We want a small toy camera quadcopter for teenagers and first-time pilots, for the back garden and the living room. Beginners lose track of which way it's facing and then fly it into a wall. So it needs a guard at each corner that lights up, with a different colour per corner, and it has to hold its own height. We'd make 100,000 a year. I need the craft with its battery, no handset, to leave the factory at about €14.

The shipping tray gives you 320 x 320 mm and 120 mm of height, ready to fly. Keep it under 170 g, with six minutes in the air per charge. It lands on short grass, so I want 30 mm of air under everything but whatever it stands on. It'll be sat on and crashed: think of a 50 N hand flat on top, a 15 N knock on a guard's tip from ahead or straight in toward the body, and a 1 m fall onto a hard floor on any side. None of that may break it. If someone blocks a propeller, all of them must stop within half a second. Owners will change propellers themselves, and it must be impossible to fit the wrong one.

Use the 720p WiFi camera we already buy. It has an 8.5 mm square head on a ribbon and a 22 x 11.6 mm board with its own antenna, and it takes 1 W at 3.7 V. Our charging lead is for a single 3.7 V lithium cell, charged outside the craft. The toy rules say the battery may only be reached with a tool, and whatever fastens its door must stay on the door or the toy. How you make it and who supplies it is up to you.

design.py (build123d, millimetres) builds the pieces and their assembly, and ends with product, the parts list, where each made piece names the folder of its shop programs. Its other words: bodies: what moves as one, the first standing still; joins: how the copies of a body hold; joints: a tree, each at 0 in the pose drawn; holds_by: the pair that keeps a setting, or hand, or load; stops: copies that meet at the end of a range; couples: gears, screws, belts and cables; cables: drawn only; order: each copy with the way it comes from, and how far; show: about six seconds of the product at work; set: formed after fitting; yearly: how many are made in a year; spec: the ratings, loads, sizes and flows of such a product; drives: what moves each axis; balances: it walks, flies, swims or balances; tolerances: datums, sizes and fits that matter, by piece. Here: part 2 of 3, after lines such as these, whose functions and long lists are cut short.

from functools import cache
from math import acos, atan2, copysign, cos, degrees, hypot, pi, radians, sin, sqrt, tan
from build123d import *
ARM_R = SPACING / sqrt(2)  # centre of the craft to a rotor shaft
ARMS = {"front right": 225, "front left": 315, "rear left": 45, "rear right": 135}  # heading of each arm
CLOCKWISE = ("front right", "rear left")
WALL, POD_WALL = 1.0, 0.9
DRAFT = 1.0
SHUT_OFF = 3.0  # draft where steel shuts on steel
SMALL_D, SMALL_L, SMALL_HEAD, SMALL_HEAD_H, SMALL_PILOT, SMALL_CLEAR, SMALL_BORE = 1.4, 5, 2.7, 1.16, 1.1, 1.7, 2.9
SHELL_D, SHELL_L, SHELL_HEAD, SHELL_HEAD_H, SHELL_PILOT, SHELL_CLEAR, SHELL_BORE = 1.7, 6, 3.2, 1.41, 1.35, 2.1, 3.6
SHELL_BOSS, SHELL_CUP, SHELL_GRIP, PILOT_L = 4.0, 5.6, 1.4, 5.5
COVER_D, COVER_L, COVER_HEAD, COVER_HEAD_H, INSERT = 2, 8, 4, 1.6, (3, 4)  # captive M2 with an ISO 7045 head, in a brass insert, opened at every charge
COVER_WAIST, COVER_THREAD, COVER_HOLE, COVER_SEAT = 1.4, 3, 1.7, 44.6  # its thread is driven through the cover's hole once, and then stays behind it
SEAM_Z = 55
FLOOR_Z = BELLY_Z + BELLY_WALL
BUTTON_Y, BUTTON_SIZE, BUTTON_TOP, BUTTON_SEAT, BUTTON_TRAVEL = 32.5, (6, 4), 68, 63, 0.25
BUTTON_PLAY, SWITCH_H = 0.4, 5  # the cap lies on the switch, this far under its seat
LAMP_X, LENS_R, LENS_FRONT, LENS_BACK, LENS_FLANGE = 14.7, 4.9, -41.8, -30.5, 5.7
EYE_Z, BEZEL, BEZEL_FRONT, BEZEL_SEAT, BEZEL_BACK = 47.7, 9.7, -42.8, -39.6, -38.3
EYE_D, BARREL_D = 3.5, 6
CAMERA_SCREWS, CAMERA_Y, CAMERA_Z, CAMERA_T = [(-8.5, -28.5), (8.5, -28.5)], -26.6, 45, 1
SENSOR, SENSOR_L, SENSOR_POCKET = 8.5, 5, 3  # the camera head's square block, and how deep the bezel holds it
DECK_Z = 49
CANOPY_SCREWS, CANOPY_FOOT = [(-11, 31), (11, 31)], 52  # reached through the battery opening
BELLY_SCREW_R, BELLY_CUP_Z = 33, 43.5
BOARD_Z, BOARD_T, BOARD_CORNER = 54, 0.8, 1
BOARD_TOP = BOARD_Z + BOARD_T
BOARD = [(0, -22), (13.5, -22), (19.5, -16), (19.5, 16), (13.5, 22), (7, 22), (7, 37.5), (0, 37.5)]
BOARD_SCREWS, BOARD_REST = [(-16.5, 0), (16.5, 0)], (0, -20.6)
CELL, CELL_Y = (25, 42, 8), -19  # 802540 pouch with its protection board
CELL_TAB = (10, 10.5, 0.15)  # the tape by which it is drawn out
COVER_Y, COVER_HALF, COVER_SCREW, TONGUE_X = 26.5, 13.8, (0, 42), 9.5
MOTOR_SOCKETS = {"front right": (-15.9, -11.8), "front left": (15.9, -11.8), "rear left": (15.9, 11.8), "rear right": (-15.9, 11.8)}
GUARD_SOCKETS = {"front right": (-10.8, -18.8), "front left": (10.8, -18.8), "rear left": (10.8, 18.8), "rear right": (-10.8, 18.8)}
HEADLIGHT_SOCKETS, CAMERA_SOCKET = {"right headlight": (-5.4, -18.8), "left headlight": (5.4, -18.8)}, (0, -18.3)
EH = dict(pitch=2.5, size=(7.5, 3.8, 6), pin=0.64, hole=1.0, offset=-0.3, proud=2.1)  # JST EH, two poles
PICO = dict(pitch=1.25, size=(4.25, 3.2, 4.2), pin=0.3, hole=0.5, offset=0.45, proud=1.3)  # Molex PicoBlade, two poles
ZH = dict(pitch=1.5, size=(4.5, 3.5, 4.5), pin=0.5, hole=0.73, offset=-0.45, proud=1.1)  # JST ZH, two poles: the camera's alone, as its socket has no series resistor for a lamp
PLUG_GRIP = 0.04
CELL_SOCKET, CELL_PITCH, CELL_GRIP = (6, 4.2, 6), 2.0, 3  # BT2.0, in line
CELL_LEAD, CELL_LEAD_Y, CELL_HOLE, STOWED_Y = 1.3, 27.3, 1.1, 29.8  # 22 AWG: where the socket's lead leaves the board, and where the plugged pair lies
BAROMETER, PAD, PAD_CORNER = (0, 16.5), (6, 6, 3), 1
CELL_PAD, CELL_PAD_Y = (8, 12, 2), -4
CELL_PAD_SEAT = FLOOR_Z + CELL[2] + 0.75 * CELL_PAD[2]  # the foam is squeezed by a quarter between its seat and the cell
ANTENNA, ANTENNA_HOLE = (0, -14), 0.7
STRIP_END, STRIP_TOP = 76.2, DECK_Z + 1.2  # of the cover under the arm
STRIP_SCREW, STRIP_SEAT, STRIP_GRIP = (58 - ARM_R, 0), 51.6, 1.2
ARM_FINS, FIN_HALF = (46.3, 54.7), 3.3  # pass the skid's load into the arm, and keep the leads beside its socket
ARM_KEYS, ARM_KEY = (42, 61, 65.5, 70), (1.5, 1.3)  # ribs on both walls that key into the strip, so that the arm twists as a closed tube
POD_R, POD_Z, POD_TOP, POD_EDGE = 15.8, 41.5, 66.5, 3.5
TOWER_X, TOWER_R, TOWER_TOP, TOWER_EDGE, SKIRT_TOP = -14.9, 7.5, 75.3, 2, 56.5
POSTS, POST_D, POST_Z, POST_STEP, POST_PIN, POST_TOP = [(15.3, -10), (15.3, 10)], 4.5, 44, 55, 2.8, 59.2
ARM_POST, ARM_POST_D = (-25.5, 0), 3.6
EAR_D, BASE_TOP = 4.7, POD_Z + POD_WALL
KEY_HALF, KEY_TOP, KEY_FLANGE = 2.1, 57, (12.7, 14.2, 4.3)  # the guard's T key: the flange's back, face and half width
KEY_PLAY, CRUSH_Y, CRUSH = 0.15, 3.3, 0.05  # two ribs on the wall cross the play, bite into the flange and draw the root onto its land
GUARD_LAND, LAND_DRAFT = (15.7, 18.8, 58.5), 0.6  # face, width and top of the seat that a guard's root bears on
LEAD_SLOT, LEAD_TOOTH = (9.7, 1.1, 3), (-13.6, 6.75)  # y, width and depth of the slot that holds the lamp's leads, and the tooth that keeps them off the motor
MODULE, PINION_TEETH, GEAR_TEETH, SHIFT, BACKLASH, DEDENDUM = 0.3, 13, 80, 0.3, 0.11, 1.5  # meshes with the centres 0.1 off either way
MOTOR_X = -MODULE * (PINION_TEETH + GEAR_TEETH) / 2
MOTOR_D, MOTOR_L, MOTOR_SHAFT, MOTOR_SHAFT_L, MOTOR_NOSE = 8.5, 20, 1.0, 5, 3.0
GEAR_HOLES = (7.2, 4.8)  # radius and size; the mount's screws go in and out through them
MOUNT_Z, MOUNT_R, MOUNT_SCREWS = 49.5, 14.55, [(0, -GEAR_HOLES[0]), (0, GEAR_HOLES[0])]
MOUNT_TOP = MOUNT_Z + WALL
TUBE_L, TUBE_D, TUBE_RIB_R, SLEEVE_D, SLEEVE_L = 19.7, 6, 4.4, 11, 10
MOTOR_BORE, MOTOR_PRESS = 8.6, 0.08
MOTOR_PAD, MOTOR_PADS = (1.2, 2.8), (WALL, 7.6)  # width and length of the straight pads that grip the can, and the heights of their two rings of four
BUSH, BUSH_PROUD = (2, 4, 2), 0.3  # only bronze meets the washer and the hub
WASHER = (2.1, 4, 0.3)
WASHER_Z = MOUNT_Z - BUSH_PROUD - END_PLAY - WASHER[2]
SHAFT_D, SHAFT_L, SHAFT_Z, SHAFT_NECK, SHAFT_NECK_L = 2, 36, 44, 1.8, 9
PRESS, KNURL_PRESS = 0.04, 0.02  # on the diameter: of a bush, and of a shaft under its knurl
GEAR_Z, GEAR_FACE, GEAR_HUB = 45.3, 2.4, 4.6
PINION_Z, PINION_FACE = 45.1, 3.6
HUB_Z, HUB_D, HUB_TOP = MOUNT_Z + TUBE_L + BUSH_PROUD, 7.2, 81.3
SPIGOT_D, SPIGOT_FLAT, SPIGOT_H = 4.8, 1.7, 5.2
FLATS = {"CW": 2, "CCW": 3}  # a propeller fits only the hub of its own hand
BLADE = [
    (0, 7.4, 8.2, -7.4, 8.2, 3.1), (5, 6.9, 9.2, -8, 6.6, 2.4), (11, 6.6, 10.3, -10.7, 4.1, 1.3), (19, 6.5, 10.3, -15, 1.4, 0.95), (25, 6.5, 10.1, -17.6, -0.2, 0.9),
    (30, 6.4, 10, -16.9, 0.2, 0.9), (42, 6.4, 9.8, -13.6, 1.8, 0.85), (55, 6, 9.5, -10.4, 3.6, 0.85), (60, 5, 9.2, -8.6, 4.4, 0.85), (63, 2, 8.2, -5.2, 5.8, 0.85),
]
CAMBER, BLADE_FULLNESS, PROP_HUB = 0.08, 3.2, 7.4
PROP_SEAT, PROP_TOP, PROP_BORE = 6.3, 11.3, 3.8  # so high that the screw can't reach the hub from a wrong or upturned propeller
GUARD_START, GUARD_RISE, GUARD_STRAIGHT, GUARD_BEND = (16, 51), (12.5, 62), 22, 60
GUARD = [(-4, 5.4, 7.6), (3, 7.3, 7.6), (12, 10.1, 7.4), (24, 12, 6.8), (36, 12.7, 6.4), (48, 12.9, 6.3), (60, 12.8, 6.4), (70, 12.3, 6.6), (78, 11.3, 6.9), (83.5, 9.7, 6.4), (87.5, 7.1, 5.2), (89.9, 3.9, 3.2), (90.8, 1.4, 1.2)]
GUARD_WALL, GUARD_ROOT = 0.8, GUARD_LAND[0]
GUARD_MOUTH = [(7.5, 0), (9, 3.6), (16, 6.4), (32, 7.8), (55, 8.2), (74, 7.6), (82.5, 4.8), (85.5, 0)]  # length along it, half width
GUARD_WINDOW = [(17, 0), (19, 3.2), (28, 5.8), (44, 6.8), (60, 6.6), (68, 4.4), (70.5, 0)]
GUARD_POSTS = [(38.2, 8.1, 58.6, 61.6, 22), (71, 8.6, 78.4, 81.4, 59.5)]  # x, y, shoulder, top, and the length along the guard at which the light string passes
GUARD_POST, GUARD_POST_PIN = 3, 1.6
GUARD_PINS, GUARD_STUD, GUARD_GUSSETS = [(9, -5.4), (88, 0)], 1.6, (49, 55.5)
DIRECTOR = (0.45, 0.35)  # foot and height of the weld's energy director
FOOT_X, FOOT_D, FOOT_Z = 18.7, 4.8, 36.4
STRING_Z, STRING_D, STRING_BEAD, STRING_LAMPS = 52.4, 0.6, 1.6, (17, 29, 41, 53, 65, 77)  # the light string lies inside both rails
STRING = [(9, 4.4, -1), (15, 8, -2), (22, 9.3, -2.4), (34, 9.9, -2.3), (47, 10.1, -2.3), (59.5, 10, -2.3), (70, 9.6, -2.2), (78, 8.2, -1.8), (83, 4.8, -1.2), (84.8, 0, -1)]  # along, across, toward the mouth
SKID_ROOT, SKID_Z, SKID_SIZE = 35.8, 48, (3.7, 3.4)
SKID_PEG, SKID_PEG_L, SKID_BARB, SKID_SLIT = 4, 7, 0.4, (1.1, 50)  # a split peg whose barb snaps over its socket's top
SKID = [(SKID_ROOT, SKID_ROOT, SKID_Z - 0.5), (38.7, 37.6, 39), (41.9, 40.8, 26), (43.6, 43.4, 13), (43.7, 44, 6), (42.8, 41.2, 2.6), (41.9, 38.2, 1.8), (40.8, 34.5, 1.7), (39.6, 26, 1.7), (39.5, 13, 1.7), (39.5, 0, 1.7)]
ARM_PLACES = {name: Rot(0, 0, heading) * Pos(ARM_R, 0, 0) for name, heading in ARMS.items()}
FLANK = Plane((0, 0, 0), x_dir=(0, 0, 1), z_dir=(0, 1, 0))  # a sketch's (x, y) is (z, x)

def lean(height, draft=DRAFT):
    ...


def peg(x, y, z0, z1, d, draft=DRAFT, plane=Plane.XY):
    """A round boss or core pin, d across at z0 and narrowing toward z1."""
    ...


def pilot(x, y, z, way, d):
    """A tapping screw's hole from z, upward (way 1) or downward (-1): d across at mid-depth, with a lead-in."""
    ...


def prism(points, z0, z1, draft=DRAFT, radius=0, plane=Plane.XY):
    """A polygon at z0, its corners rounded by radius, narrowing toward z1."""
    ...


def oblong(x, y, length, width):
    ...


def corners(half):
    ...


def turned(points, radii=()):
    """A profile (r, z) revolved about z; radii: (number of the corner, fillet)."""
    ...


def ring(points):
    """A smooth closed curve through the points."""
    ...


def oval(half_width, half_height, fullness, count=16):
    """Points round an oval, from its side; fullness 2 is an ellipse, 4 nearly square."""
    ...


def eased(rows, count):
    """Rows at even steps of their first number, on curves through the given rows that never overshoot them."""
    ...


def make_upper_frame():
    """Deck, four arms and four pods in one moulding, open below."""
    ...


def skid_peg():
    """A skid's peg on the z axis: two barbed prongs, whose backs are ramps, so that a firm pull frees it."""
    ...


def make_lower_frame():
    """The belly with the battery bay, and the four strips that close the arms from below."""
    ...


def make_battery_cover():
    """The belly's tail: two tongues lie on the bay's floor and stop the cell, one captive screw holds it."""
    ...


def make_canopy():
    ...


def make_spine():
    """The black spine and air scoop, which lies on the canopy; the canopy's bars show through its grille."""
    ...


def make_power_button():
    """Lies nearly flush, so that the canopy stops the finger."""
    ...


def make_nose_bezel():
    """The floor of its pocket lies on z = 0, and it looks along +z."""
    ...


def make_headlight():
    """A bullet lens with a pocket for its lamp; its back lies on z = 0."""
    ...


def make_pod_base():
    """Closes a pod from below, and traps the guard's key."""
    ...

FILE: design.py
def pad_blades():
    """The steel that comes up through a mount's floor, and forms the undersides of its upper pads."""
    high, bore = MOTOR_PADS[1], MOTOR_BORE / 2
    side = prism([(0, 2.2), (0, bore + 0.2), (high, bore + 0.1), (high, 2.2 + lean(high, SHUT_OFF))], -2, 2, 0, plane=FLANK)
    blade = side & prism(oblong(bore, 0, 8, 2 * MOTOR_PAD[0]), 0, high, SHUT_OFF)
    return [blade.moved(Pos(MOTOR_X, 0, 0) * Rot(0, 0, 45 + 90 * k)) for k in range(4)]


def make_motor_mount():
    """Carries the motor and both bushes."""
    top, tips, seat = WALL + SLEEVE_L, TOWER_TOP - TOWER_EDGE - WALL - MOUNT_Z, BUSH[2] - BUSH_PROUD
    span, bore = MOUNT_SCREWS[1][1], MOTOR_BORE / 2
    with BuildPart() as mount:
        with BuildSketch():
            with PolarLocations(MOUNT_R / 2 - 0.1, 4, 45):
                Rectangle(MOUNT_R - 0.2, 1.6)
            Rectangle(3.6, 2 * span + 3.6)
            Rectangle(2, 2 * LEAD_SLOT[0] + 3)  # shuts the leads' slot
            with Locations((MOTOR_X / 2, 0)):
                Rectangle(-MOTOR_X, 4)
        extrude(amount=WALL)
        with PolarLocations(0, 4, 45):
            add(prism(oblong(MOUNT_R - 0.7, 0, 1.15, 2.5), 0, POD_TOP - 1.3 - MOUNT_Z, 0.55))
            add(prism(oblong(TUBE_RIB_R - 1, 0, 2, 1.2), 0, TUBE_L - 0.8, 0.55))
        add([peg(0, 0, 0, TUBE_L, TUBE_D, 0.6), peg(MOTOR_X, 0, 0, tips, SLEEVE_D, 0.55)])
        add(prism(oblong(0, 0, 1.1, 2 * span - 3.8), 0, 3.8))  # takes a push on the shaft to the screws
        add(prism(oblong(-5.9, 0, 6.6, 1.1), 0, top - 2, 0.6))  # web that holds the gears' centre distance
        for k in range(4):  # four fingers, with air between them
            add(prism(oblong(5, 0, 6, 4.4), top, tips + 1, -2).moved(Pos(MOTOR_X, 0, 0) * Rot(0, 0, 90 * k)), mode=Mode.SUBTRACT)
        sleeve = [(0, 0), (2.85, 0), (2.9, WALL), (bore, WALL), (bore + lean(tips, 0.55), tips + WALL), (0, tips + WALL)]
        add(turned(sleeve).moved(Pos(MOTOR_X, 0, 0)), mode=Mode.SUBTRACT)
        add(pad_blades(), mode=Mode.SUBTRACT)
        width, length = MOTOR_PAD
        pad = oblong((MOTOR_D - MOTOR_PRESS) / 2 + 0.4, 0, 0.8, width)
        for z, turn in zip(MOTOR_PADS, (0, 45)):
            with Locations((MOTOR_X, 0)), PolarLocations(0, 4, turn):
                add([prism(pad, z, z + length, 0), prism(pad, z + length, z + length + 0.8, 20)])
        add([peg(0, 0, 0, seat, BUSH[1] - PRESS, 0), peg(0, 0, TUBE_L, TUBE_L - seat, BUSH[1] - PRESS, 0), peg(0, 0, 0, TUBE_L, 3.5, 0.55)], mode=Mode.SUBTRACT)
        add([peg(*p, 0, WALL, SMALL_CLEAR, 0) for p in MOUNT_SCREWS], mode=Mode.SUBTRACT)
    return mount.part


def teeth(count, shift, start=0.0):
    """A sketch of involute teeth, 20 degrees; the first is centred on the angle start."""
    pitch = MODULE * count / 2
    base, root, tip = pitch * cos(radians(20)), pitch + MODULE * (shift - DEDENDUM), pitch + MODULE * (shift + 1)
    involute = lambda r: tan(acos(min(base / r, 1))) - acos(min(base / r, 1))
    half = lambda r: (MODULE * (pi / 2 + 2 * shift * tan(radians(20))) - BACKLASH / 2) / (2 * pitch) + involute(pitch) - involute(r)
    at = lambda r, k, side: (r * cos(a := radians(start) + 2 * pi * k / count + side * half(r)), r * sin(a))
    with BuildSketch() as outline:
        edges = []
        for k in range(count):
            edges += [Edge.make_three_point_arc(*[at(r, k, side) for r in (root, pitch, tip)]) for side in (-1, 1)]
            edges += [Edge.make_line(at(tip, k, -1), at(tip, k, 1)), Edge.make_line(at(root, k, 1), at(root, k + 1, -1))]
        add(Face(Wire(edges)))
    return outline.sketch


def make_main_gear():
    """The underside of its teeth lies on z = 0."""
    with BuildPart() as gear:
        extrude(teeth(GEAR_TEETH, -SHIFT), GEAR_FACE, dir=(0, 0, 1))
        add(peg(0, 0, GEAR_FACE, 0.9, 21, 3), mode=Mode.SUBTRACT)
        with PolarLocations(GEAR_HOLES[0], 6, 30):
            Cylinder(GEAR_HOLES[1] / 2, 3, mode=Mode.SUBTRACT)
        add([peg(0, 0, 0, WASHER_Z - GEAR_Z, GEAR_HUB), peg(0, 0, 0, SHAFT_Z - GEAR_Z, GEAR_HUB)])
        Cylinder((SHAFT_D - KNURL_PRESS) / 2, 12, mode=Mode.SUBTRACT)
        chamfer(gear.faces().sort_by(Axis.Z)[-1].inner_wires()[0].edges(), 0.3)
    return gear.part


def make_pinion():
    with BuildPart() as pinion:
        extrude(teeth(PINION_TEETH, SHIFT, 180), PINION_FACE, dir=(0, 0, 1))
        Cylinder((MOTOR_SHAFT - 0.04) / 2, 12, mode=Mode.SUBTRACT)
        chamfer(pinion.faces().sort_by(Axis.Z)[-1].inner_wires()[0].edges(), 0.2)
    return pinion.part


SHAFT_PROFILE = [(0, 0), (SHAFT_D / 2 - 0.2, 0), (SHAFT_D / 2, 0.3), (SHAFT_D / 2, SHAFT_L - SHAFT_NECK_L - 0.3), (SHAFT_NECK / 2, SHAFT_L - SHAFT_NECK_L), (SHAFT_NECK / 2, SHAFT_L - 0.3), (SHAFT_NECK / 2 - 0.2, SHAFT_L), (0, SHAFT_L)]


def make_rotor_shaft():
    """Hardened, and ground where it runs; knurled under the gear and on its neck, which still passes the bushes."""
    with BuildPart() as shaft:
        with BuildSketch(Plane.XZ):
            Polygon(*SHAFT_PROFILE, align=None)
        revolve(axis=Axis.Z)
    return shaft.part


def spigot(hand, z, more=0.0):
    """The flats that drive a propeller of that hand."""
    with BuildPart() as part:
        with BuildSketch(Plane.XY.offset(z)):
            Circle(SPIGOT_D / 2 + more)
            with PolarLocations(SPIGOT_FLAT + more + 1, FLATS[hand]):
                Rectangle(2, SPIGOT_D, mode=Mode.SUBTRACT)
        extrude(amount=SPIGOT_H + more)
    return part.part


def hub_sleeve(hand):
    length, floor = HUB_TOP - HUB_Z, SHAFT_Z + SHAFT_L - HUB_Z
    neck = floor - SHAFT_NECK_L
    with BuildPart() as hub:
        add(turned([(0, 0), (BUSH[1] / 2 - 0.2, 0), (BUSH[1] / 2 - 0.1, 0.4), (HUB_D / 2, 0.4), (HUB_D / 2 - lean(length, 0.7), length), (0, length)]))
        add(spigot(hand, length))
        chamfer(hub.faces().sort_by(Axis.Z)[-1].edges(), 0.3)
        bore = [(0, 0), (SHAFT_D / 2 + 0.15, 0), (SHAFT_D / 2 + 0.1, neck - 0.3), ((SHAFT_NECK - KNURL_PRESS) / 2, neck + 0.1), ((SHAFT_NECK - KNURL_PRESS) / 2, floor), (0, floor)]
        add([turned(bore), pilot(0, 0, length + SPIGOT_H, -1, SMALL_PILOT)], mode=Mode.SUBTRACT)
    return hub.part


def make_hub_sleeve_cw():
    return hub_sleeve("CW")


def make_hub_sleeve_ccw():
    return hub_sleeve("CCW")


def blade_rows():
    """Both blades from tip to tip, for a propeller that turns anticlockwise."""
    return eased([(-r, -y1, z1, -y0, z0, t) for r, y0, z0, y1, z1, t in BLADE[:0:-1]] + BLADE, 49)


def camber_point(row, across):
    """A point of a section's middle line; across runs from -1 to 1."""
    r, y0, z0, y1, z1, _ = row
    arch = CAMBER * (y0 - y1) * sin(min(abs(r) / 24, 1) * pi / 2) ** 2 * (1 - across**2)
    return Vector(r, (y0 + y1 + across * (y0 - y1)) / 2, (z0 + z1 + across * (z0 - z1)) / 2 + arch)


def propeller(hand):
    with BuildPart() as part:
        sections = []
        for row in blade_rows():
            points = [camber_point(row, across) + Vector(0, 0, up) for across, up in oval(1, row[5] / 2, BLADE_FULLNESS, 20)]
            sections.append(ring(points[5:] + points[:5]))
        add(Solid.make_loft(sections))
        if hand == "CW":
            mirror(about=Plane.XZ, mode=Mode.REPLACE)
        root = BLADE[0][2]
        add([peg(0, 0, 0, root + 0.3, PROP_HUB - 0.4, -3), peg(0, 0, root, PROP_TOP, PROP_HUB - 0.4, 3)])
        add([spigot(hand, 0, 0.1), peg(0, 0, 0, PROP_SEAT, SMALL_CLEAR, 0), peg(0, 0, PROP_SEAT, PROP_TOP + 0.5, PROP_BORE, -1)], mode=Mode.SUBTRACT)
    return part.part


def make_propeller_cw():
    return propeller("CW")


def make_propeller_ccw():
    return propeller("CCW")


# ---------------------------------------------------------------- Guards and skids
def guard_plane(s):
    """The plane across a guard, s along it: its x is sideways, its y points to the open side."""
    a0, a1 = map(radians, GUARD_RISE)
    a = min(max(a0 + (s - GUARD_STRAIGHT) / GUARD_BEND, a0), a1)
    first, last = min(s, GUARD_STRAIGHT), max(s - GUARD_STRAIGHT - GUARD_BEND * (a1 - a0), 0)
    x = GUARD_START[0] + first * cos(a0) + GUARD_BEND * (sin(a) - sin(a0)) + last * cos(a1)
    z = GUARD_START[1] + first * sin(a0) + GUARD_BEND * (cos(a0) - cos(a)) + last * sin(a1)
    return Plane((x, 0, z), x_dir=(0, 1, 0), z_dir=(cos(a), 0, sin(a)))


def leaning(x, draft):
    """A side view (z, x) of all that lies inboard of a face which leans in from x at the pod's mouth."""
    return [(POD_Z - 15, x + lean(15, draft)), (POD_Z + 35, x - lean(35, draft)), (POD_Z + 35, x - 20), (POD_Z - 15, x - 20)]


@cache
def guard_body(inset=0.0):
    sections = []
    for k, (s, half, deep) in enumerate(GUARD):
        before, after = GUARD[max(k - 1, 0)], GUARD[min(k + 1, len(GUARD) - 1)]
        slope = pi / 2 if k == len(GUARD) - 1 else atan2(before[1] - after[1], after[0] - before[0])
        points = oval(half - inset * cos(slope), deep - inset * (cos(slope) if slope > 1 else sqrt(cos(slope))), 2.5)
        sections.append(ring([guard_plane(s - inset * sin(slope)).from_local_coords(p) for p in points[8:] + points[:8]]))
    with BuildPart() as part:
        add(Solid.make_loft(sections))
        root = leaning(GUARD_ROOT + 1.25 * inset, LAND_DRAFT)
        add(prism(root, 0, 15, DRAFT if inset > 0.6 else -DRAFT, plane=FLANK), mode=Mode.SUBTRACT)
        split(bisect_by=FLANK.offset(-1 if inset else 0))
        if inset:
            add(prism(root, 0, -1, 0, plane=FLANK), mode=Mode.SUBTRACT)
    return part.part.solid()


def guard_opening(outline, side):
    """The mouth on top (side 1) or the window below (-1), as a cutter that reaches the guard's middle."""
    view = guard_plane(48)
    view = Plane(view.origin, x_dir=view.z_dir, z_dir=view.y_dir)
    half = [(view.to_local_coords(guard_plane(s).from_local_coords((0, 5.5 * side))).X, y) for s, y in outline]
    middle = [guard_plane(s).origin for s in range(-10, 101, 10)]
    far = [p + view.z_dir * (60 * side) for p in (middle[-1], middle[0])]
    with BuildPart() as cutter:
        add(Solid.extrude(Face(ring([view.offset(-40).from_local_coords(p) for p in half + [(x, -y) for x, y in half[-2:0:-1]]])), view.z_dir * 100))
        add(prism([(p.Z, p.X) for p in middle + far], -15, 15, 0, plane=FLANK), mode=Mode.INTERSECT)
    return cutter.part.solid()


def guard_pin_places():
    return [(p.Z, p.X) for p in (guard_plane(s).from_local_coords((0, up)) for s, up in GUARD_PINS)]


def string_ways():
    """The light string's hole through the root, and its notch in each post."""
    ways = [prism(oblong(0, STRING_Z, 1.2, 1.8), KEY_FLANGE[0] - 1, GUARD_ROOT + 2, 0, plane=Plane.YZ)]
    for s, y, up in (row for row in STRING if row[0] in [post[-1] for post in GUARD_POSTS]):
        across = Plane(guard_plane(s).from_local_coords((0, up)), x_dir=guard_plane(s).z_dir, z_dir=(0, 1, 0))
        ways.append(prism(oblong(0, 0, 7, 1.1), y + STRING_D, 5, -DRAFT, plane=across))
    return ways


def guard_post(x, y, top, d):
    """An upright post whose back runs into the guard's side."""
    front, back = y - d / 2, y + 8
    plan = [(x - d / 2, front), (x + d / 2, front), (x + d / 2 + lean(9), back), (x - d / 2 - lean(9), back)]
    return prism(plan, top - 22, top + 1, 0, d / 2 - 0.1) & prism(oblong(top - 15, x, 30, 10), front - 1, back + 1, -DRAFT, plane=FLANK)


@cache
def guard_half():
    """The half on the side of +y, without its pins or sockets. A guard's hollow rails would not leave a mould whole, so it has a welded seam."""
    with BuildPart() as inside:
        add([prism(oblong(z, GUARD_ROOT + 2, GUARD_WALL, 4), 0, 12, -0.5, plane=FLANK) for z in GUARD_GUSSETS])
        add([peg(*p, 0, 14, 3.4, -DRAFT, FLANK) for p in guard_pin_places()])
        for x, y, shoulder, top, _ in GUARD_POSTS:
            add([guard_post(x, y, shoulder, GUARD_POST), guard_post(x, y, top, GUARD_POST_PIN)])
        add(guard_body(GUARD_WALL / 2), mode=Mode.INTERSECT)
    with BuildPart() as half:
        add(guard_body())
        add(turned([(0, FOOT_Z), (FOOT_D / 2, FOOT_Z), (FOOT_D / 2, 47), (0, 47)], [(1, 1)]).moved(Pos(FOOT_X, 0, 0)))
        add(prism([(0, BASE_TOP), (KEY_HALF, BASE_TOP), (KEY_HALF - lean(KEY_TOP - BASE_TOP, SHUT_OFF), KEY_TOP), (0, KEY_TOP)], KEY_FLANGE[0] + 0.5, FOOT_X, 0, plane=Plane.YZ))
        back, face, width = KEY_FLANGE
        foot, top = BASE_TOP + 0.4, KEY_TOP - 0.4
        add(prism([(foot, back), (top, back), *[(z, face - lean(z - POD_Z) + lean(CRUSH_Y, 0.6)) for z in (top, foot)]], 0, width, 0.6, plane=FLANK))
        split(bisect_by=FLANK)
        add([guard_body(GUARD_WALL), guard_opening(GUARD_MOUTH, 1), guard_opening(GUARD_WINDOW, -1)], mode=Mode.SUBTRACT)
        add(inside.part)
        split(bisect_by=FLANK)
        add(string_ways(), mode=Mode.SUBTRACT)
    return half.part


def make_guard_socket_half():
    with BuildPart() as half:
        add(guard_half())
        add([peg(*p, 0, 3.5, GUARD_STUD + 0.1, DRAFT, FLANK) for p in guard_pin_places()], mode=Mode.SUBTRACT)
    return half.part


def make_guard_pin_half():
    """As welded: its energy directors have melted into the seam."""
    with BuildPart() as half:
        add(mirror(guard_half(), Plane.XZ, mode=Mode.PRIVATE))
        add([peg(*p, 0, 2.5, GUARD_STUD, DRAFT, FLANK) for p in guard_pin_places()])
    return half.part


def energy_directors():
    """The short ridges that stand on the pin half's seam as it is moulded: round the tip, under and over the root, and along key and foot."""
    rim = section(guard_body(GUARD_WALL / 2), Plane.XZ).face().outer_wire()
    seam = guard_half().faces().filter_by(Plane.XZ).group_by(Axis.Y)[0]
    foot, high = DIRECTOR
    lines = [[(x, z) for z in span] for x, span in ((FOOT_X, (FOOT_Z + 1, 43)), (14, (BASE_TOP + 1, STRING_Z - 1.5)), (14, (STRING_Z + 1.5, KEY_TOP - 1)))]
    points = [rim @ (k / 120) for k in range(121)]
    on_seam = lambda p: any(face.is_inside(p) for face in seam)
    lines += [[(a.X, a.Z), (b.X, b.Z)] for a, b in zip(points, points[1:]) if a.X > FOOT_X - 1 and on_seam(a) and on_seam(b)]
    ridges = []
    for (x0, z0), (x1, z1) in lines:
        run = Vector(x1 - x0, 0, z1 - z0)
        across = Plane((x0, 0, z0), x_dir=(0, 1, 0), z_dir=run)
        ridges.append(prism([(-0.1, -foot / 2), (0, -foot / 2), (high, 0), (0, foot / 2), (-0.1, foot / 2)], 0.1, run.length - 0.1, 0, plane=across))
    return ridges


def string_line():
    """From the root up one rail, round the tip and down the other."""
    rails = [guard_plane(s).from_local_coords((y, up)) for s, y, up in STRING + [(s, -y, up) for s, y, up in STRING[-2:0:-1]]]
    start = Vector(GUARD_ROOT + 2.5, 0, STRING_Z)
    return Edge.make_spline([start, *rails], tangents=[Vector(1, 0, 0), rails[-1] - rails[-2]])


def skid_line():
    points = SKID + [(x, -y, z) for x, y, z in SKID[-2::-1]]
    return Edge.make_spline([Vector(p) for p in points], tangents=[Vector(0.3, 0, -1), Vector(-0.3, 0, 1)])


def make_skid():
    """The left loop; turned about z it is the right one."""
    line, sections = skid_line(), []
    for k in range(61):
        way = line % (k / 60)
        across = Plane(line @ (k / 60), x_dir=(1, 0, 0), z_dir=(0, way.Y, way.Z))
        sections.append(ring([across.from_local_coords(p) for p in oval(SKID_SIZE[0] / 2, SKID_SIZE[1] / 2, 2.8, 12)]))
    with BuildPart() as skid:
        add(Solid.make_loft(sections))
        for y in (-SKID_ROOT, SKID_ROOT):
            add([peg(SKID_ROOT, y, SKID_Z - 1.1, SKID_Z, SKID_PEG + 1.6, 0), skid_peg().moved(Pos(SKID_ROOT, y, 0))])
    return skid.part


# ---------------------------------------------------------------- Flight board
def socket_places():
    """(kind, x, y, turn) of each upright socket; pole 1, on its own -x side, is plus."""
    motors = {f"{name} motor": (EH, x, y, 90 if y < 0 else 270) for name, (x, y) in MOTOR_SOCKETS.items()}
    guards = {f"{name} guard": (PICO, x, y, 0) for name, (x, y) in GUARD_SOCKETS.items()}
    headlights = {name: (PICO, x, y, 0) for name, (x, y) in HEADLIGHT_SOCKETS.items()}
    return motors | guards | headlights | {"camera": (ZH, *CAMERA_SOCKET, 0)}


def make_flight_board():
    with BuildPart() as board:
        with BuildSketch() as outline:
            Polygon(*corners(BOARD), align=None)
            fillet(outline.vertices(), BOARD_CORNER)
            with Locations(*BOARD_SCREWS):
                Circle(SMALL_CLEAR / 2, mode=Mode.SUBTRACT)
            for kind, x, y, turn in socket_places().values():
                with Locations(Location((x, y), turn)):
                    with GridLocations(kind["pitch"], 0, 2, 1):
                        Circle(kind["hole"] / 2, mode=Mode.SUBTRACT)
            with Locations((-CELL_PITCH / 2, CELL_LEAD_Y), (CELL_PITCH / 2, CELL_LEAD_Y)):
                Circle(CELL_HOLE / 2, mode=Mode.SUBTRACT)
            with Locations(ANTENNA):
                Circle(ANTENNA_HOLE / 2, mode=Mode.SUBTRACT)
        extrude(amount=BOARD_T)
    return board.part


def make_barometer_pad():
    with BuildPart() as pad:
        with BuildSketch():
            RectangleRounded(PAD[0], PAD[1], PAD_CORNER)
        extrude(amount=PAD[2])
    return pad.part


def make_battery_pad():
    with BuildPart() as pad:
        with BuildSketch():
            RectangleRounded(CELL_PAD[0], CELL_PAD[1], PAD_CORNER)
        extrude(amount=CELL_PAD[2])
    return pad.part


# ---------------------------------------------------------------- Bought parts
def tapping_screw(d, length, head, high):
    with BuildPart() as screw:
        add(turned([(0, -length), (0.15, -length), (d / 2, 0.8 * d - length), (d / 2, 0), (head / 2, 0), (head / 2, 0.55 * high), (0.35 * head, high), (0, high)]))
        with Locations((0, 0, high)):
            Box(0.55 * head, 0.35, high, mode=Mode.SUBTRACT)
            Box(0.35, 0.55 * head, high, mode=Mode.SUBTRACT)
    return screw.part


def make_small_screw():
    return tapping_screw(SMALL_D, SMALL_L, SMALL_HEAD, SMALL_HEAD_H)


def make_shell_screw():
    return tapping_screw(SHELL_D, SHELL_L, SHELL_HEAD, SHELL_HEAD_H)


def make_cover_screw():
    with BuildPart() as screw:
        r, head = COVER_D / 2, COVER_HEAD / 2
        thread, waist = COVER_THREAD - COVER_L, COVER_WAIST / 2
        add(turned([(0, -COVER_L), (r - 0.25, -COVER_L), (r, 0.25 - COVER_L), (r, thread), (waist, thread), (waist, 0), (head, 0), (head, 0.45 * COVER_HEAD_H), (0.6 * head, COVER_HEAD_H), (0, COVER_HEAD_H)]))
        with Locations((0, 0, COVER_HEAD_H)):
            Box(head, 0.45, COVER_HEAD_H, mode=Mode.SUBTRACT)
            Box(0.45, head, COVER_HEAD_H, mode=Mode.SUBTRACT)
    return screw.part


def make_cover_insert():
    with BuildPart() as insert:
        Cylinder(INSERT[0] / 2, INSERT[1], align=(Align.CENTER, Align.CENTER, Align.MAX))
        Hole(COVER_D / 2)
    return insert.part


def tube(bore, d, length):
    with BuildPart() as part:
        with BuildSketch():
            Circle(d / 2)
            Circle(bore / 2, mode=Mode.SUBTRACT)
        extrude(amount=length)
    return part.part


def make_bush():
    return tube(BUSH[0] + 0.04, *BUSH[1:])


def make_thrust_washer():
    return tube(*WASHER)


def make_motor_can():
    with BuildPart() as can:
        with Locations((0, 0, -MOTOR_L / 2)):
            Cylinder(MOTOR_D / 2, MOTOR_L)
        fillet(can.edges().group_by(Axis.Z)[-1], 0.4)
        with Locations((0, 0, 0.2)):
            Cylinder(MOTOR_NOSE / 2, 0.6)
        with Locations((0, 0, -MOTOR_L)):
            Cylinder(MOTOR_D / 2 - 0.5, 0.8, mode=Mode.SUBTRACT)
        with Locations((0, 0, 0.5)):
            Hole(MOTOR_SHAFT / 2 + 0.03, MOTOR_L - 2.5)
    return can.part

def make_motor_shaft():
    with BuildPart() as shaft:
        with Locations((0, 0, MOTOR_SHAFT_L)):
            Cylinder(MOTOR_SHAFT / 2, MOTOR_SHAFT_L + MOTOR_L - 3, align=(Align.CENTER, Align.CENTER, Align.MAX))
        chamfer(shaft.edges().group_by(Axis.Z)[-1], 0.1)
    return shaft.part


def make_lamp():
    with BuildPart() as lamp:
        add(turned([(0, 0), (1.9, 0), (1.9, 1), (1.5, 1), (1.5, 5.16), (0, 5.16)], [(4, 1.4)]))
        with Locations((-1.25, 0, -2), (1.25, 0, -2)):
            Box(0.5, 0.5, 4)
    return lamp.part


def make_light_string():
    """Chip lamps in beads of resin, side by side on a twin wire; in a pod's coordinates."""
    line = string_line()
    with BuildPart() as string:
        with BuildSketch(Plane.YZ.offset(KEY_FLANGE[0])):
            with Locations((0, STRING_Z)):
                Circle(STRING_D / 2)
        sweep(path=Wire([Edge.make_line((KEY_FLANGE[0], 0, STRING_Z), line @ 0), line]))
        for s in STRING_LAMPS:
            _, y, up = min(eased(STRING, 150), key=lambda row: abs(row[0] - s))
            with Locations(*[line.distance_to_with_closest_points(guard_plane(s).from_local_coords((side * y, up)))[1] for side in (-1, 1)]):
                Sphere(STRING_BEAD / 2)
    return string.part


def make_cell():
    width, length, thick = CELL
    with BuildPart() as cell:
        with Locations((0, length / 2, thick / 2)):
            Box(width, length, thick)
        fillet(cell.edges().filter_by(Axis.Y), 2)
        chamfer(cell.faces().sort_by(Axis.Y)[0].edges(), 0.4)
        with BuildSketch():
            with Locations((0, length)):
                RectangleRounded(CELL_TAB[0], 2 * CELL_TAB[1], 1.5)
        extrude(amount=CELL_TAB[2])
    return cell.part


def make_camera_board():
    """The camera's WiFi board with its shield, in the craft's coordinates."""
    with BuildPart() as board:
        with BuildSketch(Plane.XY.offset(CAMERA_Z)):
            with Locations((0, CAMERA_Y)):
                RectangleRounded(22, 11.6, 1)
            with Locations(*CAMERA_SCREWS):
                Circle(SMALL_CLEAR / 2, mode=Mode.SUBTRACT)
        extrude(amount=CAMERA_T)
        with Locations((0, CAMERA_Y, CAMERA_Z + CAMERA_T + 0.8), (0, CAMERA_Y, CAMERA_Z - 0.8)):
            Box(11, 9, 1.6)
    return board.part


def make_camera_head():
    """Sensor block, barrel and lens; the block's front lies on z = 0."""
    with BuildPart() as head:
        with Locations((0, 0, -SENSOR_L / 2)):
            Box(SENSOR, SENSOR, SENSOR_L)
        add(turned([(0, 0), (BARREL_D / 2, 0), (BARREL_D / 2, 1.1), (EYE_D / 2, 1.1), (EYE_D / 2, 3.2), (1, 3.2), (0.8, 2.9), (0, 3.05)]))
    return head.part


def make_antenna():
    """A quarter wave of wire, bent toward the tail; its foot stands in the board."""
    with BuildPart() as antenna:
        with BuildLine(Plane.YZ) as path:
            FilletPolyline((0, -BOARD_T - 0.5), (0, 9), (23, 9), radius=3)
        with BuildSketch(Plane.XY.offset(-BOARD_T - 0.5)):
            Circle(0.3)
        sweep(path=path.line)
    return antenna.part


def socket(kind):
    length, width, high = kind["size"]
    with BuildPart() as part:
        with Locations((0, kind["offset"], high / 2)):
            Box(length, width, high)
        with Locations((0, kind["offset"], high / 2 + 1)):
            Box(length - 1, width - 1, high, mode=Mode.SUBTRACT)
        with Locations((0, kind["offset"] + width / 2, high / 2 + 1)):
            Box(1.1, 1.2, high, mode=Mode.SUBTRACT)  # keyway
        with GridLocations(kind["pitch"], 0, 2, 1):
            Cylinder(kind["pin"] / 2, 2.4, align=(Align.CENTER, Align.CENTER, Align.MAX))
    return part.part


def plug(kind):
    length, width, high = kind["size"]
    with BuildPart() as part:
        with Locations((0, kind["offset"], (high + 1) / 2)):
            Box(length - 1 + PLUG_GRIP, width - 1, high - 1)
        with Locations((0, kind["offset"] + width / 2 - 0.3, (high + 1) / 2)):
            Box(1, 0.6, high - 1)  # key
        with Locations((0, kind["offset"], high + kind["proud"] / 2)):
            Box(length, width - 0.6, kind["proud"])
    return part.part


def make_motor_socket():
    return socket(EH)


def make_motor_plug():
    return plug(EH)


def make_lamp_socket():
    return socket(PICO)


def make_lamp_plug():
    return plug(PICO)


def make_camera_socket():
    return socket(ZH)


def make_camera_plug():
    return plug(ZH)


def make_cell_socket():
    """Ends the board's supply lead, which is long enough to bring it out of the battery opening."""
    width, thick, high = CELL_SOCKET
    with BuildPart() as part:
        with Locations((0, 0, -high / 2)):
            Box(width, thick, high)
        with Locations((0, 0, -high / 2 - 2)):
            Box(width - 1, thick - 1, high, mode=Mode.SUBTRACT)
        with Locations((0, thick / 2, -high / 2 - 2)):
            Box(1.1, 1.2, high, mode=Mode.SUBTRACT)  # keyway
        with Locations((0, 0, CELL_GRIP / 2)):
            Box(width, thick, CELL_GRIP)
    return part.part


def make_cell_plug():
    width, thick, high = CELL_SOCKET
    with BuildPart() as part:
        with Locations((0, 0, -high / 2 - 1)):
            Box(width - 1 + PLUG_GRIP, thick - 1, high - 2)
        with Locations((0, thick / 2 - 0.3, -high / 2 - 1)):
            Box(1, 0.6, high - 2)  # key
        with Locations((0, 0, -high - CELL_GRIP / 2)):
            Box(width, thick, CELL_GRIP)
    return part.part


def make_switch_body():
    with BuildPart() as body:
        with Locations((0, 0, 1.75)):
            Box(6, 6, 3.5)
        with Locations((0, 0, 3.5)):
            Cylinder(1.85, 2 * (0.8 + BUTTON_TRAVEL), mode=Mode.SUBTRACT)
        with Locations(*[(x, y, 0.15) for x in (-3.7, 3.7) for y in (-2.25, 2.25)]):
            Box(1.6, 0.7, 0.3)
    return body.part


def make_switch_button():
    with BuildPart() as button:
        with Locations((0, 0, 2.7)):
            Cylinder(1.75, SWITCH_H - 2.7, align=(Align.CENTER, Align.CENTER, Align.MIN))
        chamfer(button.faces().sort_by(Axis.Z)[-1].edges(), 0.15)
    return button.part


# ---------------------------------------------------------------- Assembly
UP = Rot(180, 0, 0)  # a screw that goes in from below
FORWARD = Rot(90, 0, 0)  # a piece's z toward the nose
PODS = list(ARM_PLACES.values())
BLADE_TURN = 90
SOCKETS = {name: Pos(x, y, BOARD_TOP) * Rot(0, 0, turn) for name, (_, x, y, turn) in socket_places().items()}
MOTOR_PORTS, LAMP_PORTS = ([SOCKETS[name] for name, (kind, *_) in socket_places().items() if kind is series] for series in (EH, PICO))
MOTOR_PLACE = Pos(MOTOR_X, 0, MOUNT_TOP) * UP
STOWED_Z = FLOOR_Z + CELL_TAB[2] + CELL_SOCKET[1] / 2
STOWED = Plane((-CELL_SOCKET[2] / 2, STOWED_Y, STOWED_Z), x_dir=(0, 1, 0), z_dir=(-1, 0, 0)).location  # the plugged pair lies across the tail

if __name__ == "__main__":
    small_screw, shell_screw, lamp, bush = make_small_screw(), make_shell_screw(), make_lamp(), make_bush()
    pod_base, mount, can, motor_shaft, pinion = make_pod_base(), make_motor_mount(), make_motor_can(), make_motor_shaft(), make_pinion()
    gear, shaft, washer, hub_cw, hub_ccw = make_main_gear(), make_rotor_shaft(), make_thrust_washer(), make_hub_sleeve_cw(), make_hub_sleeve_ccw()
    clockwise, anticlockwise, skid, headlight = make_propeller_cw(), make_propeller_ccw(), make_skid(), make_headlight()
    socket_half, pin_half, light_string = make_guard_socket_half(), make_guard_pin_half(), make_light_string()
    motor_socket, motor_plug, lamp_socket, lamp_plug = make_motor_socket(), make_motor_plug(), make_lamp_socket(), make_lamp_plug()
    assembly = Compound(children=[
        make_upper_frame(),  # Upper frame-1
        make_lower_frame(),  # Lower frame-1
        make_battery_cover(),  # Battery cover-1
        make_canopy(),  # Canopy-1
        make_spine(),  # Spine-1
        make_power_button(),  # Power button-1
        Pos(0, BEZEL_BACK, EYE_Z) * FORWARD * make_nose_bezel(),  # Nose bezel-1
        *[Pos(x, LENS_BACK, SEAM_Z) * FORWARD * headlight for x in (-LAMP_X, LAMP_X)],  # Headlight lens
        *[Pos(x, LENS_BACK - 3.5, SEAM_Z) * FORWARD * Rot(0, 0, 90) * lamp for x in (-LAMP_X, LAMP_X)],  # Headlight LED
        *[Rot(0, 0, turn) * skid for turn in (0, 180)],  # Skid
        *[place * pod_base for place in PODS],  # Pod base
        *[place * Pos(0, 0, MOUNT_Z) * mount for place in PODS],  # Motor mount
        *[place * Pos(0, 0, z) * bush for place in PODS for z in (MOUNT_Z - BUSH_PROUD, HUB_Z - BUSH[2])],  # Bush
        *[place * MOTOR_PLACE * can for place in PODS[0::2]],  # Motor can CW
        *[place * MOTOR_PLACE * motor_shaft for place in PODS[0::2]],  # Motor shaft CW
        *[place * MOTOR_PLACE * can for place in PODS[1::2]],  # Motor can CCW
        *[place * MOTOR_PLACE * motor_shaft for place in PODS[1::2]],  # Motor shaft CCW
        *[place * Pos(MOTOR_X, 0, PINION_Z) * pinion for place in PODS],  # Pinion
        *[place * Pos(0, 0, GEAR_Z) * gear for place in PODS],  # Main gear
        *[place * Pos(0, 0, SHAFT_Z) * shaft for place in PODS],  # Rotor shaft
        *[place * Pos(0, 0, WASHER_Z) * washer for place in PODS],  # Thrust washer
        *[place * Pos(0, 0, HUB_Z) * Rot(0, 0, BLADE_TURN) * hub_cw for place in PODS[0::2]],  # Hub sleeve CW
        *[place * Pos(0, 0, HUB_Z) * Rot(0, 0, BLADE_TURN) * hub_ccw for place in PODS[1::2]],  # Hub sleeve CCW
        *[place * Pos(0, 0, HUB_TOP) * Rot(0, 0, BLADE_TURN) * clockwise for place in PODS[0::2]],  # Propeller CW
        *[place * Pos(0, 0, HUB_TOP) * Rot(0, 0, BLADE_TURN) * anticlockwise for place in PODS[1::2]],  # Propeller CCW
        PODS[0] * socket_half,  # Yellow guard socket half-1
        PODS[0] * pin_half,  # Yellow guard pin half-1
        PODS[1] * socket_half,  # Blue guard socket half-1
        PODS[1] * pin_half,  # Blue guard pin half-1
        PODS[2] * socket_half,  # Red guard socket half-1
        PODS[2] * pin_half,  # Red guard pin half-1
        PODS[3] * socket_half,  # Green guard socket half-1
        PODS[3] * pin_half,  # Green guard pin half-1
        *[place * light_string for place in PODS],  # Guard LED
        Pos(0, 0, BOARD_Z) * make_flight_board(),  # Flight board-1
        Pos(*BAROMETER, BOARD_TOP) * make_barometer_pad(),  # Barometer pad-1
        Pos(*ANTENNA, BOARD_TOP) * make_antenna(),  # Radio antenna-1
        Pos(0, BUTTON_Y, BOARD_TOP) * make_switch_body(),  # Switch body-1
        Pos(0, BUTTON_Y, BOARD_TOP) * make_switch_button(),  # Switch button-1
        *[place * motor_socket for place in MOTOR_PORTS],  # Motor socket
        *[place * motor_plug for place in MOTOR_PORTS],  # Motor plug
        *[place * lamp_socket for place in LAMP_PORTS],  # Small socket
        *[place * lamp_plug for place in LAMP_PORTS],  # Small plug
        SOCKETS["camera"] * make_camera_socket(),  # Camera socket-1
        SOCKETS["camera"] * make_camera_plug(),  # Camera plug-1
        STOWED * make_cell_socket(),  # Battery socket-1
        STOWED * make_cell_plug(),  # Battery plug-1
        Pos(0, CELL_Y, FLOOR_Z) * make_cell(),  # Battery-1
        Pos(0, CELL_PAD_Y, CELL_PAD_SEAT - CELL_PAD[2]) * make_battery_pad(),  # Battery pad-1
        make_camera_board(),  # Camera WiFi board-1
        Pos(0, BEZEL_BACK, EYE_Z) * FORWARD * make_camera_head(),  # Camera head-1
        *[place * Pos(0, 0, HUB_TOP + PROP_SEAT) * small_screw for place in PODS],  # Propeller screw
        *[place * Pos(*p, MOUNT_Z) * UP * small_screw for place in PODS for p in MOUNT_SCREWS],  # Mount screw
        *[place * Pos(*p, POST_Z - 1.1) * UP * small_screw for place in PODS for p in (*POSTS, ARM_POST)],  # Pod screw
        *[Pos(*p, BOARD_TOP) * small_screw for p in BOARD_SCREWS],  # Board screw
        *[Pos(*p, CAMERA_Z + CAMERA_T) * small_screw for p in CAMERA_SCREWS],  # Camera screw
        *[Pos(*p, CANOPY_FOOT - SHELL_GRIP) * UP * shell_screw for p in CANOPY_SCREWS],  # Canopy screw
        *[place * Pos(BELLY_SCREW_R - ARM_R, 0, STRIP_TOP - SHELL_GRIP) * UP * shell_screw for place in PODS],  # Frame screw
        *[place * Pos(*STRIP_SCREW, STRIP_SEAT - STRIP_GRIP) * UP * small_screw for place in PODS],  # Arm screw
        Pos(*COVER_SCREW, DECK_Z) * UP * make_cover_insert(),  # Cover insert-1
        Pos(*COVER_SCREW, COVER_SEAT) * UP * make_cover_screw(),  # Cover screw-1
    ])


# ---------------------------------------------------------------- The product
NUMBERED = list(enumerate(ARMS, 1))
GUARD_COLOURS = {"front right": ("Yellow", "#f2b91e"), "front left": ("Blue", "#27428f"), "rear left": ("Red", "#e2484c"), "rear right": ("Green", "#4aa432")}
PROPELLERS, HUBS, CANS, SPINDLES = ({name: f"{piece} {'CW' if name in CLOCKWISE else 'CCW'}-{(k + 1) // 2}" for k, name in NUMBERED} for piece in ("Propeller", "Hub sleeve", "Motor can", "Motor shaft"))
GUARD_HALVES = {name: [f"{colour} guard {half} half-1" for half in ("socket", "pin")] for name, (colour, _) in GUARD_COLOURS.items()}
WHITE, UPWARD, DOWNWARD, TAILWARD = "#ecedeb plastic", [0, 0, 1], [0, 0, -1], [0, 1, 0]
# A motor's hand is seen on its shaft's end. It hangs shaft down behind one gear stage, so from above its rotor has the same hand.
MOTORS = {hand: f"coreless motor 8.5 x 20, shaft 1, 3.7 V, 46000 rpm, {hand}, {leads} leads" for hand, leads in (("CW", "red and blue"), ("CCW", "white and black"))}
CAMERA = "720p WiFi camera module with antenna, 3.7 V 1 W"
SWITCH = "tactile switch 6 x 6 x 5, surface mount, 1.6 N"


def point(place, *xyz):
    return [round(v, 3) for v in (place * Pos(*xyz)).position]


def heading(place, *xyz):
    return [round(b - a, 3) for a, b in zip(point(place, 0, 0, 0), point(place, *xyz))]


def wire(d, colour, *stations):
    """A lead through stations (place, point, direction)."""
    return {"d": d, "finish": f"{colour} plastic", "through": [["frame", point(place, *at), heading(place, *way)] for place, at, way in stations]}


def into_plug(name, pole, start, bend):
    """The last two stations of a lead that comes from the point start: over a bend, and down into its plug."""
    kind = socket_places()[name][0]
    end = Vector(point(SOCKETS[name], pole * kind["pitch"] / 2, kind["offset"], kind["size"][2] + kind["proud"]))
    way = Vector(end.X - start[0], end.Y - start[1], 0).normalized()
    return [(Pos(), tuple(end - way * bend + Vector(0, 0, bend)), tuple(way)), (Pos(), tuple(end), DOWNWARD)]


def nearer_pole(name, a, b):
    """The pole of a plug for the lead that comes from a, so that it does not cross the one from b."""
    across = Vector(heading(SOCKETS[name], 1, 0, 0))
    return 1 if (Vector(a) - Vector(b)).dot(across) > 0 else -1


def arm_leads(name):
    """A motor's two leads along one wall of the arm's channel and a lamp's along the other, to the board; red and white are plus."""
    place, inward, leads = ARM_PLACES[name], (-1, 0, 0), []
    lamp_side = 1 if name in CLOCKWISE else -1
    lane = lambda side, z: [((r - ARM_R, side * y, z), inward) for r, y in ((74, 2.6), (61, 2.6), (ARM_FINS[1], 3.85), (ARM_FINS[0], 3.9), (ARM_KEYS[0] + 0.8, 2.9), (33, 3.2))]
    for level in (1, -1):
        side, top = -lamp_side, MOUNT_TOP + MOTOR_L
        y, out = side * (1.3 + 0.45 * level), (26.4 - ARM_R, side * (2 + 0.5 * level), 60)
        pole = nearer_pole(f"{name} motor", point(place, *out), point(place, out[0], side * 2, out[2]))
        leads.append(wire(0.8, (("red", "blue") if name in CLOCKWISE else ("white", "black"))[pole > 0], *[(place, at, way) for at, way in (
            ((-14.7, y, top - 0.4), UPWARD), ((-17.2, y, top + 2.5), inward), ((-19.7, y, top), DOWNWARD), ((-20, y, 57), DOWNWARD),
            *lane(side, 52.7 + 0.45 * level), (out, (-0.4, 0, 1)),
        )], *into_plug(f"{name} motor", pole, point(place, *out), 2.5)))
    for level in (1, -1):
        side, z = lamp_side, STRING_Z + 0.35 * level
        out = (26.5 - ARM_R, side * (2.2 + 0.4 * level), 57.5)
        pole = nearer_pole(f"{name} guard", point(place, *out), point(place, out[0], side * 2.2, out[2]))
        leads.append(wire(0.6, ("red", "black")[pole > 0], *[(place, at, way) for at, way in (
            ((KEY_FLANGE[0], 0, z), inward), ((7, side * 6, z), (-0.7, side, 0)), ((0, side * LEAD_SLOT[0], z), inward), ((-9, side * 7.7, z), inward),
            ((LEAD_TOOTH[0], side * (LEAD_TOOTH[1] + 1.05), z), (-1, -side * 0.45, 0)), ((-19.5, side * 3.6, z), (-1, -side * 0.6, 0)),
            *lane(side, z), (out, (-0.4, -side * 0.15, 1)),
        )], *into_plug(f"{name} guard", pole, point(place, *out), 2.1)))
    return leads


def stowed(side, pole):
    """The last stations of a supply lead: three quarters of a turn down into the socket (side -1) or the plug (1)."""
    bend, x, y = 3 * CELL_LEAD, CELL_SOCKET[2] / 2 + CELL_GRIP, STOWED_Y + pole * CELL_PITCH / 2
    return [(Pos(), at, way) for at, way in (
        ((side * (x - bend), y + bend, 46.8 - 0.8 * pole), TAILWARD), ((side * x, y + 2 * bend, 46 - 0.8 * pole), (side, 0, -0.3)),
        ((side * (x + bend), y + bend, 43.8 - 0.8 * pole), (0, -1, -0.4)), ((side * x, y, STOWED_Z), (-side, 0, 0)),
    )]


def body_leads():
    """Headlights, camera, supply, and the camera's ribbon and antenna."""
    here, leads = Pos(), []
    for pole, colour in ((-1, "red"), (1, "black")):
        for side, name in ((-1, "right headlight"), (1, "left headlight")):
            lane = side * pole
            out = (side * (7 + lane * 0.7), -25.4 + lane * 0.3, 60)
            leads.append(wire(0.6, colour, (here, (side * LAMP_X, LENS_BACK + 0.5, SEAM_Z + lane * 1.25), TAILWARD), (here, (side * 12, -25.4, SEAM_Z + lane * 1.25), (-side, 0, 0.1)),
                              (here, out, (-side * 0.2, 0.2, 1)), *into_plug(name, pole, out, 2.1)))
        out = (2 + pole * 0.6, -24.6, 59.5)
        leads.append(wire(0.6, colour, (here, (7 + pole * 0.5, -25.5, CAMERA_Z + CAMERA_T), UPWARD), (here, (7 + pole * 0.5, -25.5, 50.5), UPWARD), (here, out, (-0.2, 0.2, 1)), *into_plug("camera", pole, out, 2.1)))
        # Both supply leads are about 30 long, so that the pair is plugged and parted outside the craft.
        leads.append(wire(CELL_LEAD, colour, (here, (2.1, CELL_Y + CELL[1], 45.3 - 0.8 * pole), TAILWARD), *stowed(1, pole)))
        x = -pole * CELL_PITCH / 2
        leads.append(wire(CELL_LEAD, colour, (here, (x, CELL_LEAD_Y, BOARD_Z), DOWNWARD), (here, (x, CELL_LEAD_Y, 51 - 0.6 * pole), DOWNWARD), *stowed(-1, pole)))
    back, under = BEZEL_BACK + SENSOR_L, CAMERA_Z - 1.6
    leads.append(wire(0.2, "orange", (here, (0, back, under + 0.6), TAILWARD), (here, (0, back + 1.2, under - 0.6), DOWNWARD), (here, (0, back + 2.6, under - 2), TAILWARD), (here, (0, back + 4.4, under), UPWARD)))
    leads.append(wire(0.6, "grey", (here, (-11, -23, CAMERA_Z + CAMERA_T / 2), (-1, 0, 0)), (here, (-16, -18, 48), TAILWARD), (here, (-16, 5, 48), TAILWARD)))
    return leads


def put(copies, way=None, travel=30):
    step = {"put": [copies] if isinstance(copies, str) else list(copies)}
    return step | {"from": list(way), "travel": travel} if way else step


def several(piece, count, first=1):
    return [f"{piece}-{k}" for k in range(first, first + count)]


def pod_steps(k, name):
    """The guard goes in first, and its leads into their slot. The drive is built and tried on the bench, and goes in and out whole by two screws."""
    sideways = heading(ARM_PLACES[name], 0, -1, 0)
    return [
        {"group": f"guard {k}", "steps": [put(GUARD_HALVES[name][0]), put(f"Guard LED-{k}", sideways, 25), put(GUARD_HALVES[name][1], sideways, 15)]},
        put(f"@guard {k}", heading(ARM_PLACES[name], lean(1, LAND_DRAFT), 0, -1), 70),
        {"group": f"rotor {k}", "steps": [put(f"Rotor shaft-{k}"), put(f"Main gear-{k}", DOWNWARD, 10), put(f"Thrust washer-{k}", UPWARD, 40)]},
        {"group": f"drive {k}", "steps": [put(f"Motor mount-{k}"), put(f"Bush-{2 * k - 1}", DOWNWARD, 8), put(f"Bush-{2 * k}", UPWARD, 8),
                                          put([CANS[name], SPINDLES[name]], UPWARD), put(f"Pinion-{k}", DOWNWARD, 8), put(f"@rotor {k}", DOWNWARD, 45), put(HUBS[name], UPWARD)]},
        put(f"@drive {k}", DOWNWARD, 55), put(several("Mount screw", 2, 2 * k - 1), DOWNWARD),
        put(f"Pod base-{k}", DOWNWARD, 15), put(several("Pod screw", 3, 3 * k - 2), DOWNWARD),
    ]


product = {
    "name": "Toy camera quadcopter drone",
    "yearly": 100000,
    "pieces": {
        "Upper frame": {"folder": "upper_frame", "material": "ABS", "finish": WHITE},
        "Lower frame": {"folder": "lower_frame", "material": "ABS", "finish": WHITE},
        "Battery cover": {"folder": "battery_cover", "material": "ABS", "finish": WHITE},
        "Canopy": {"folder": "canopy", "material": "ABS", "finish": "#96999c plastic"},
        "Spine": {"folder": "spine", "material": "ABS", "finish": "#27282a plastic"},
        "Power button": {"folder": "power_button", "material": "ABS", "finish": "#45474a plastic"},
        "Nose bezel": {"folder": "nose_bezel", "material": "ABS", "finish": WHITE},
        "Headlight lens": {"folder": "headlight", "material": "PC", "finish": "#fbfbf8 plastic"},
        "Skid": {"folder": "skid", "material": "PP", "finish": WHITE},
        "Pod base": {"folder": "pod_base", "material": "ABS", "finish": WHITE},
        "Motor mount": {"folder": "motor_mount", "material": "PA6-GF30", "finish": "black plastic"},
        "Pinion": {"folder": "pinion", "material": "PA6", "finish": "white plastic"},
        "Main gear": {"folder": "main_gear", "material": "acetal (POM)", "finish": "white plastic"},
        "Rotor shaft": {"folder": "rotor_shaft", "material": "stainless steel 420", "finish": "stainless steel"},
        **{f"Hub sleeve {hand}": {"folder": f"hub_sleeve_{hand.lower()}", "material": "PA6", "finish": "#a4a5a5 plastic"} for hand in FLATS},
        "Propeller CW": {"folder": "propeller_cw", "material": "PP", "finish": WHITE},
        "Propeller CCW": {"folder": "propeller_ccw", "material": "PP", "finish": WHITE},
        # The guards are translucent, and their lamps shine through
        **{f"{colour} guard {half} half": {"folder": f"guard_{half}_half", "material": "PP", "finish": f"{tint} plastic", "set": half == "pin"} for colour, tint in GUARD_COLOURS.values() for half in ("socket", "pin")},
        "Flight board": {"folder": "flight_board", "material": "FR4", "finish": "green"},
        "Barometer pad": {"folder": "barometer_pad", "material": "foam", "finish": "black foam"},
        "Battery pad": {"folder": "battery_pad", "material": "foam", "finish": "black foam"},
        **{f"Motor can {hand}": {"bought": motor, "material": "steel, nickel plated", "finish": "nickel", "grams": 5.47} for hand, motor in MOTORS.items()},
        **{f"Motor shaft {hand}": {"bought": motor, "material": "stainless steel", "finish": "steel", "grams": 0.18} for hand, motor in MOTORS.items()},
        "Bush": {"bought": "sintered bronze bush 2 x 4 x 2, oiled", "material": "sintered bronze", "finish": "bronze", "grams": 0.12},
        "Thrust washer": {"bought": "shim ring 2 x 4 x 0.3, steel", "material": "steel", "finish": "steel", "grams": 0.02},
        "Headlight LED": {"bought": "LED 3", "finish": "clear"},
        "Guard LED": {"bought": "LED string, 12 white chip lamps on twin enamelled wire, 3 V 0.12 W", "material": "copper wire and resin", "finish": "clear", "grams": 0.25},
        "Battery": {"bought": "lithium polymer pouch cell 802540, 3.7 V, 0.6 Ah, 25 C, with protection board, thermistor and pull tab", "material": "cell in aluminium foil", "finish": "aluminium", "grams": 16},
        "Battery socket": {"bought": "BT2.0 in-line socket on a 22 AWG lead, 2 poles, 9 A", "material": "PA6", "finish": "white plastic", "grams": 0.3},
        "Battery plug": {"bought": "BT2.0 plug, 2 poles, 9 A", "material": "PA6", "finish": "white plastic", "grams": 0.25},
        "Motor socket": {"bought": "JST EH board socket B2B-EH-A, 2 poles, 3 A", "material": "PA6", "finish": "white plastic", "grams": 0.15},
        "Motor plug": {"bought": "JST EH plug EHR-2, 2 poles, 3 A", "material": "PA6", "finish": "white plastic", "grams": 0.13},
        "Small socket": {"bought": "PicoBlade board socket 53047-0210, 2 poles, 1 A", "material": "PA6", "finish": "white plastic", "grams": 0.05},
        "Small plug": {"bought": "PicoBlade plug 51021-0200, 2 poles, 1 A", "material": "PA6", "finish": "white plastic", "grams": 0.04},
        "Camera socket": {"bought": "JST ZH board socket B2B-ZR, 2 poles, 1 A", "material": "PA6", "finish": "white plastic", "grams": 0.06},
        "Camera plug": {"bought": "JST ZH plug ZHR-2, 2 poles, 1 A", "material": "PA6", "finish": "white plastic", "grams": 0.05},
        "Switch body": {"bought": SWITCH, "material": "pa6", "finish": "black plastic", "grams": 0.25},
        "Switch button": {"bought": SWITCH, "material": "pom", "finish": "grey plastic", "grams": 0.034},
        "Radio antenna": {"bought": "2.4 GHz quarter-wave wire antenna, 0.6 x 31", "material": "copper", "finish": "tin", "grams": 0.08},
        "Camera WiFi board": {"bought": CAMERA, "material": "FR4", "finish": "green", "grams": 1.8},
        "Camera head": {"bought": CAMERA, "material": "PC", "finish": "black plastic", "grams": 0.7},
        **{f"{name} screw": {"bought": f"TAPPING {SMALL_D}x{SMALL_L}"} for name in ("Propeller", "Mount", "Pod", "Arm", "Board", "Camera")},
        **{f"{name} screw": {"bought": f"TAPPING {SHELL_D}x{SHELL_L}"} for name in ("Canopy", "Frame")},
        "Cover screw": {"bought": f"captive pan head screw M{COVER_D}x{COVER_L}, waist {COVER_WAIST}, thread {COVER_THREAD} long", "material": "steel", "finish": "zinc steel", "grams": 0.25,
                        "threads": [{"male": True, "d": COVER_D, "pitch": 0.4, "from": [0, 0, COVER_THREAD - COVER_L], "to": [0, 0, -COVER_L]}]},
        "Cover insert": {"bought": f"INSERT M{COVER_D}x{INSERT[1]}"},
    },
    "bodies": {
        "frame": ["Upper frame-1"],
        **{f"{name} rotor": [f"{piece}-{k}" for piece in ("Rotor shaft", "Main gear", "Thrust washer", "Propeller screw")] + [HUBS[name], PROPELLERS[name]] for k, name in NUMBERED},
        **{f"{name} motor": [SPINDLES[name], f"Pinion-{k}"] for k, name in NUMBERED},
        "button": ["Power button-1", "Switch button-1"],  # the cap lies loose on the plunger and can rise by BUTTON_PLAY
    },
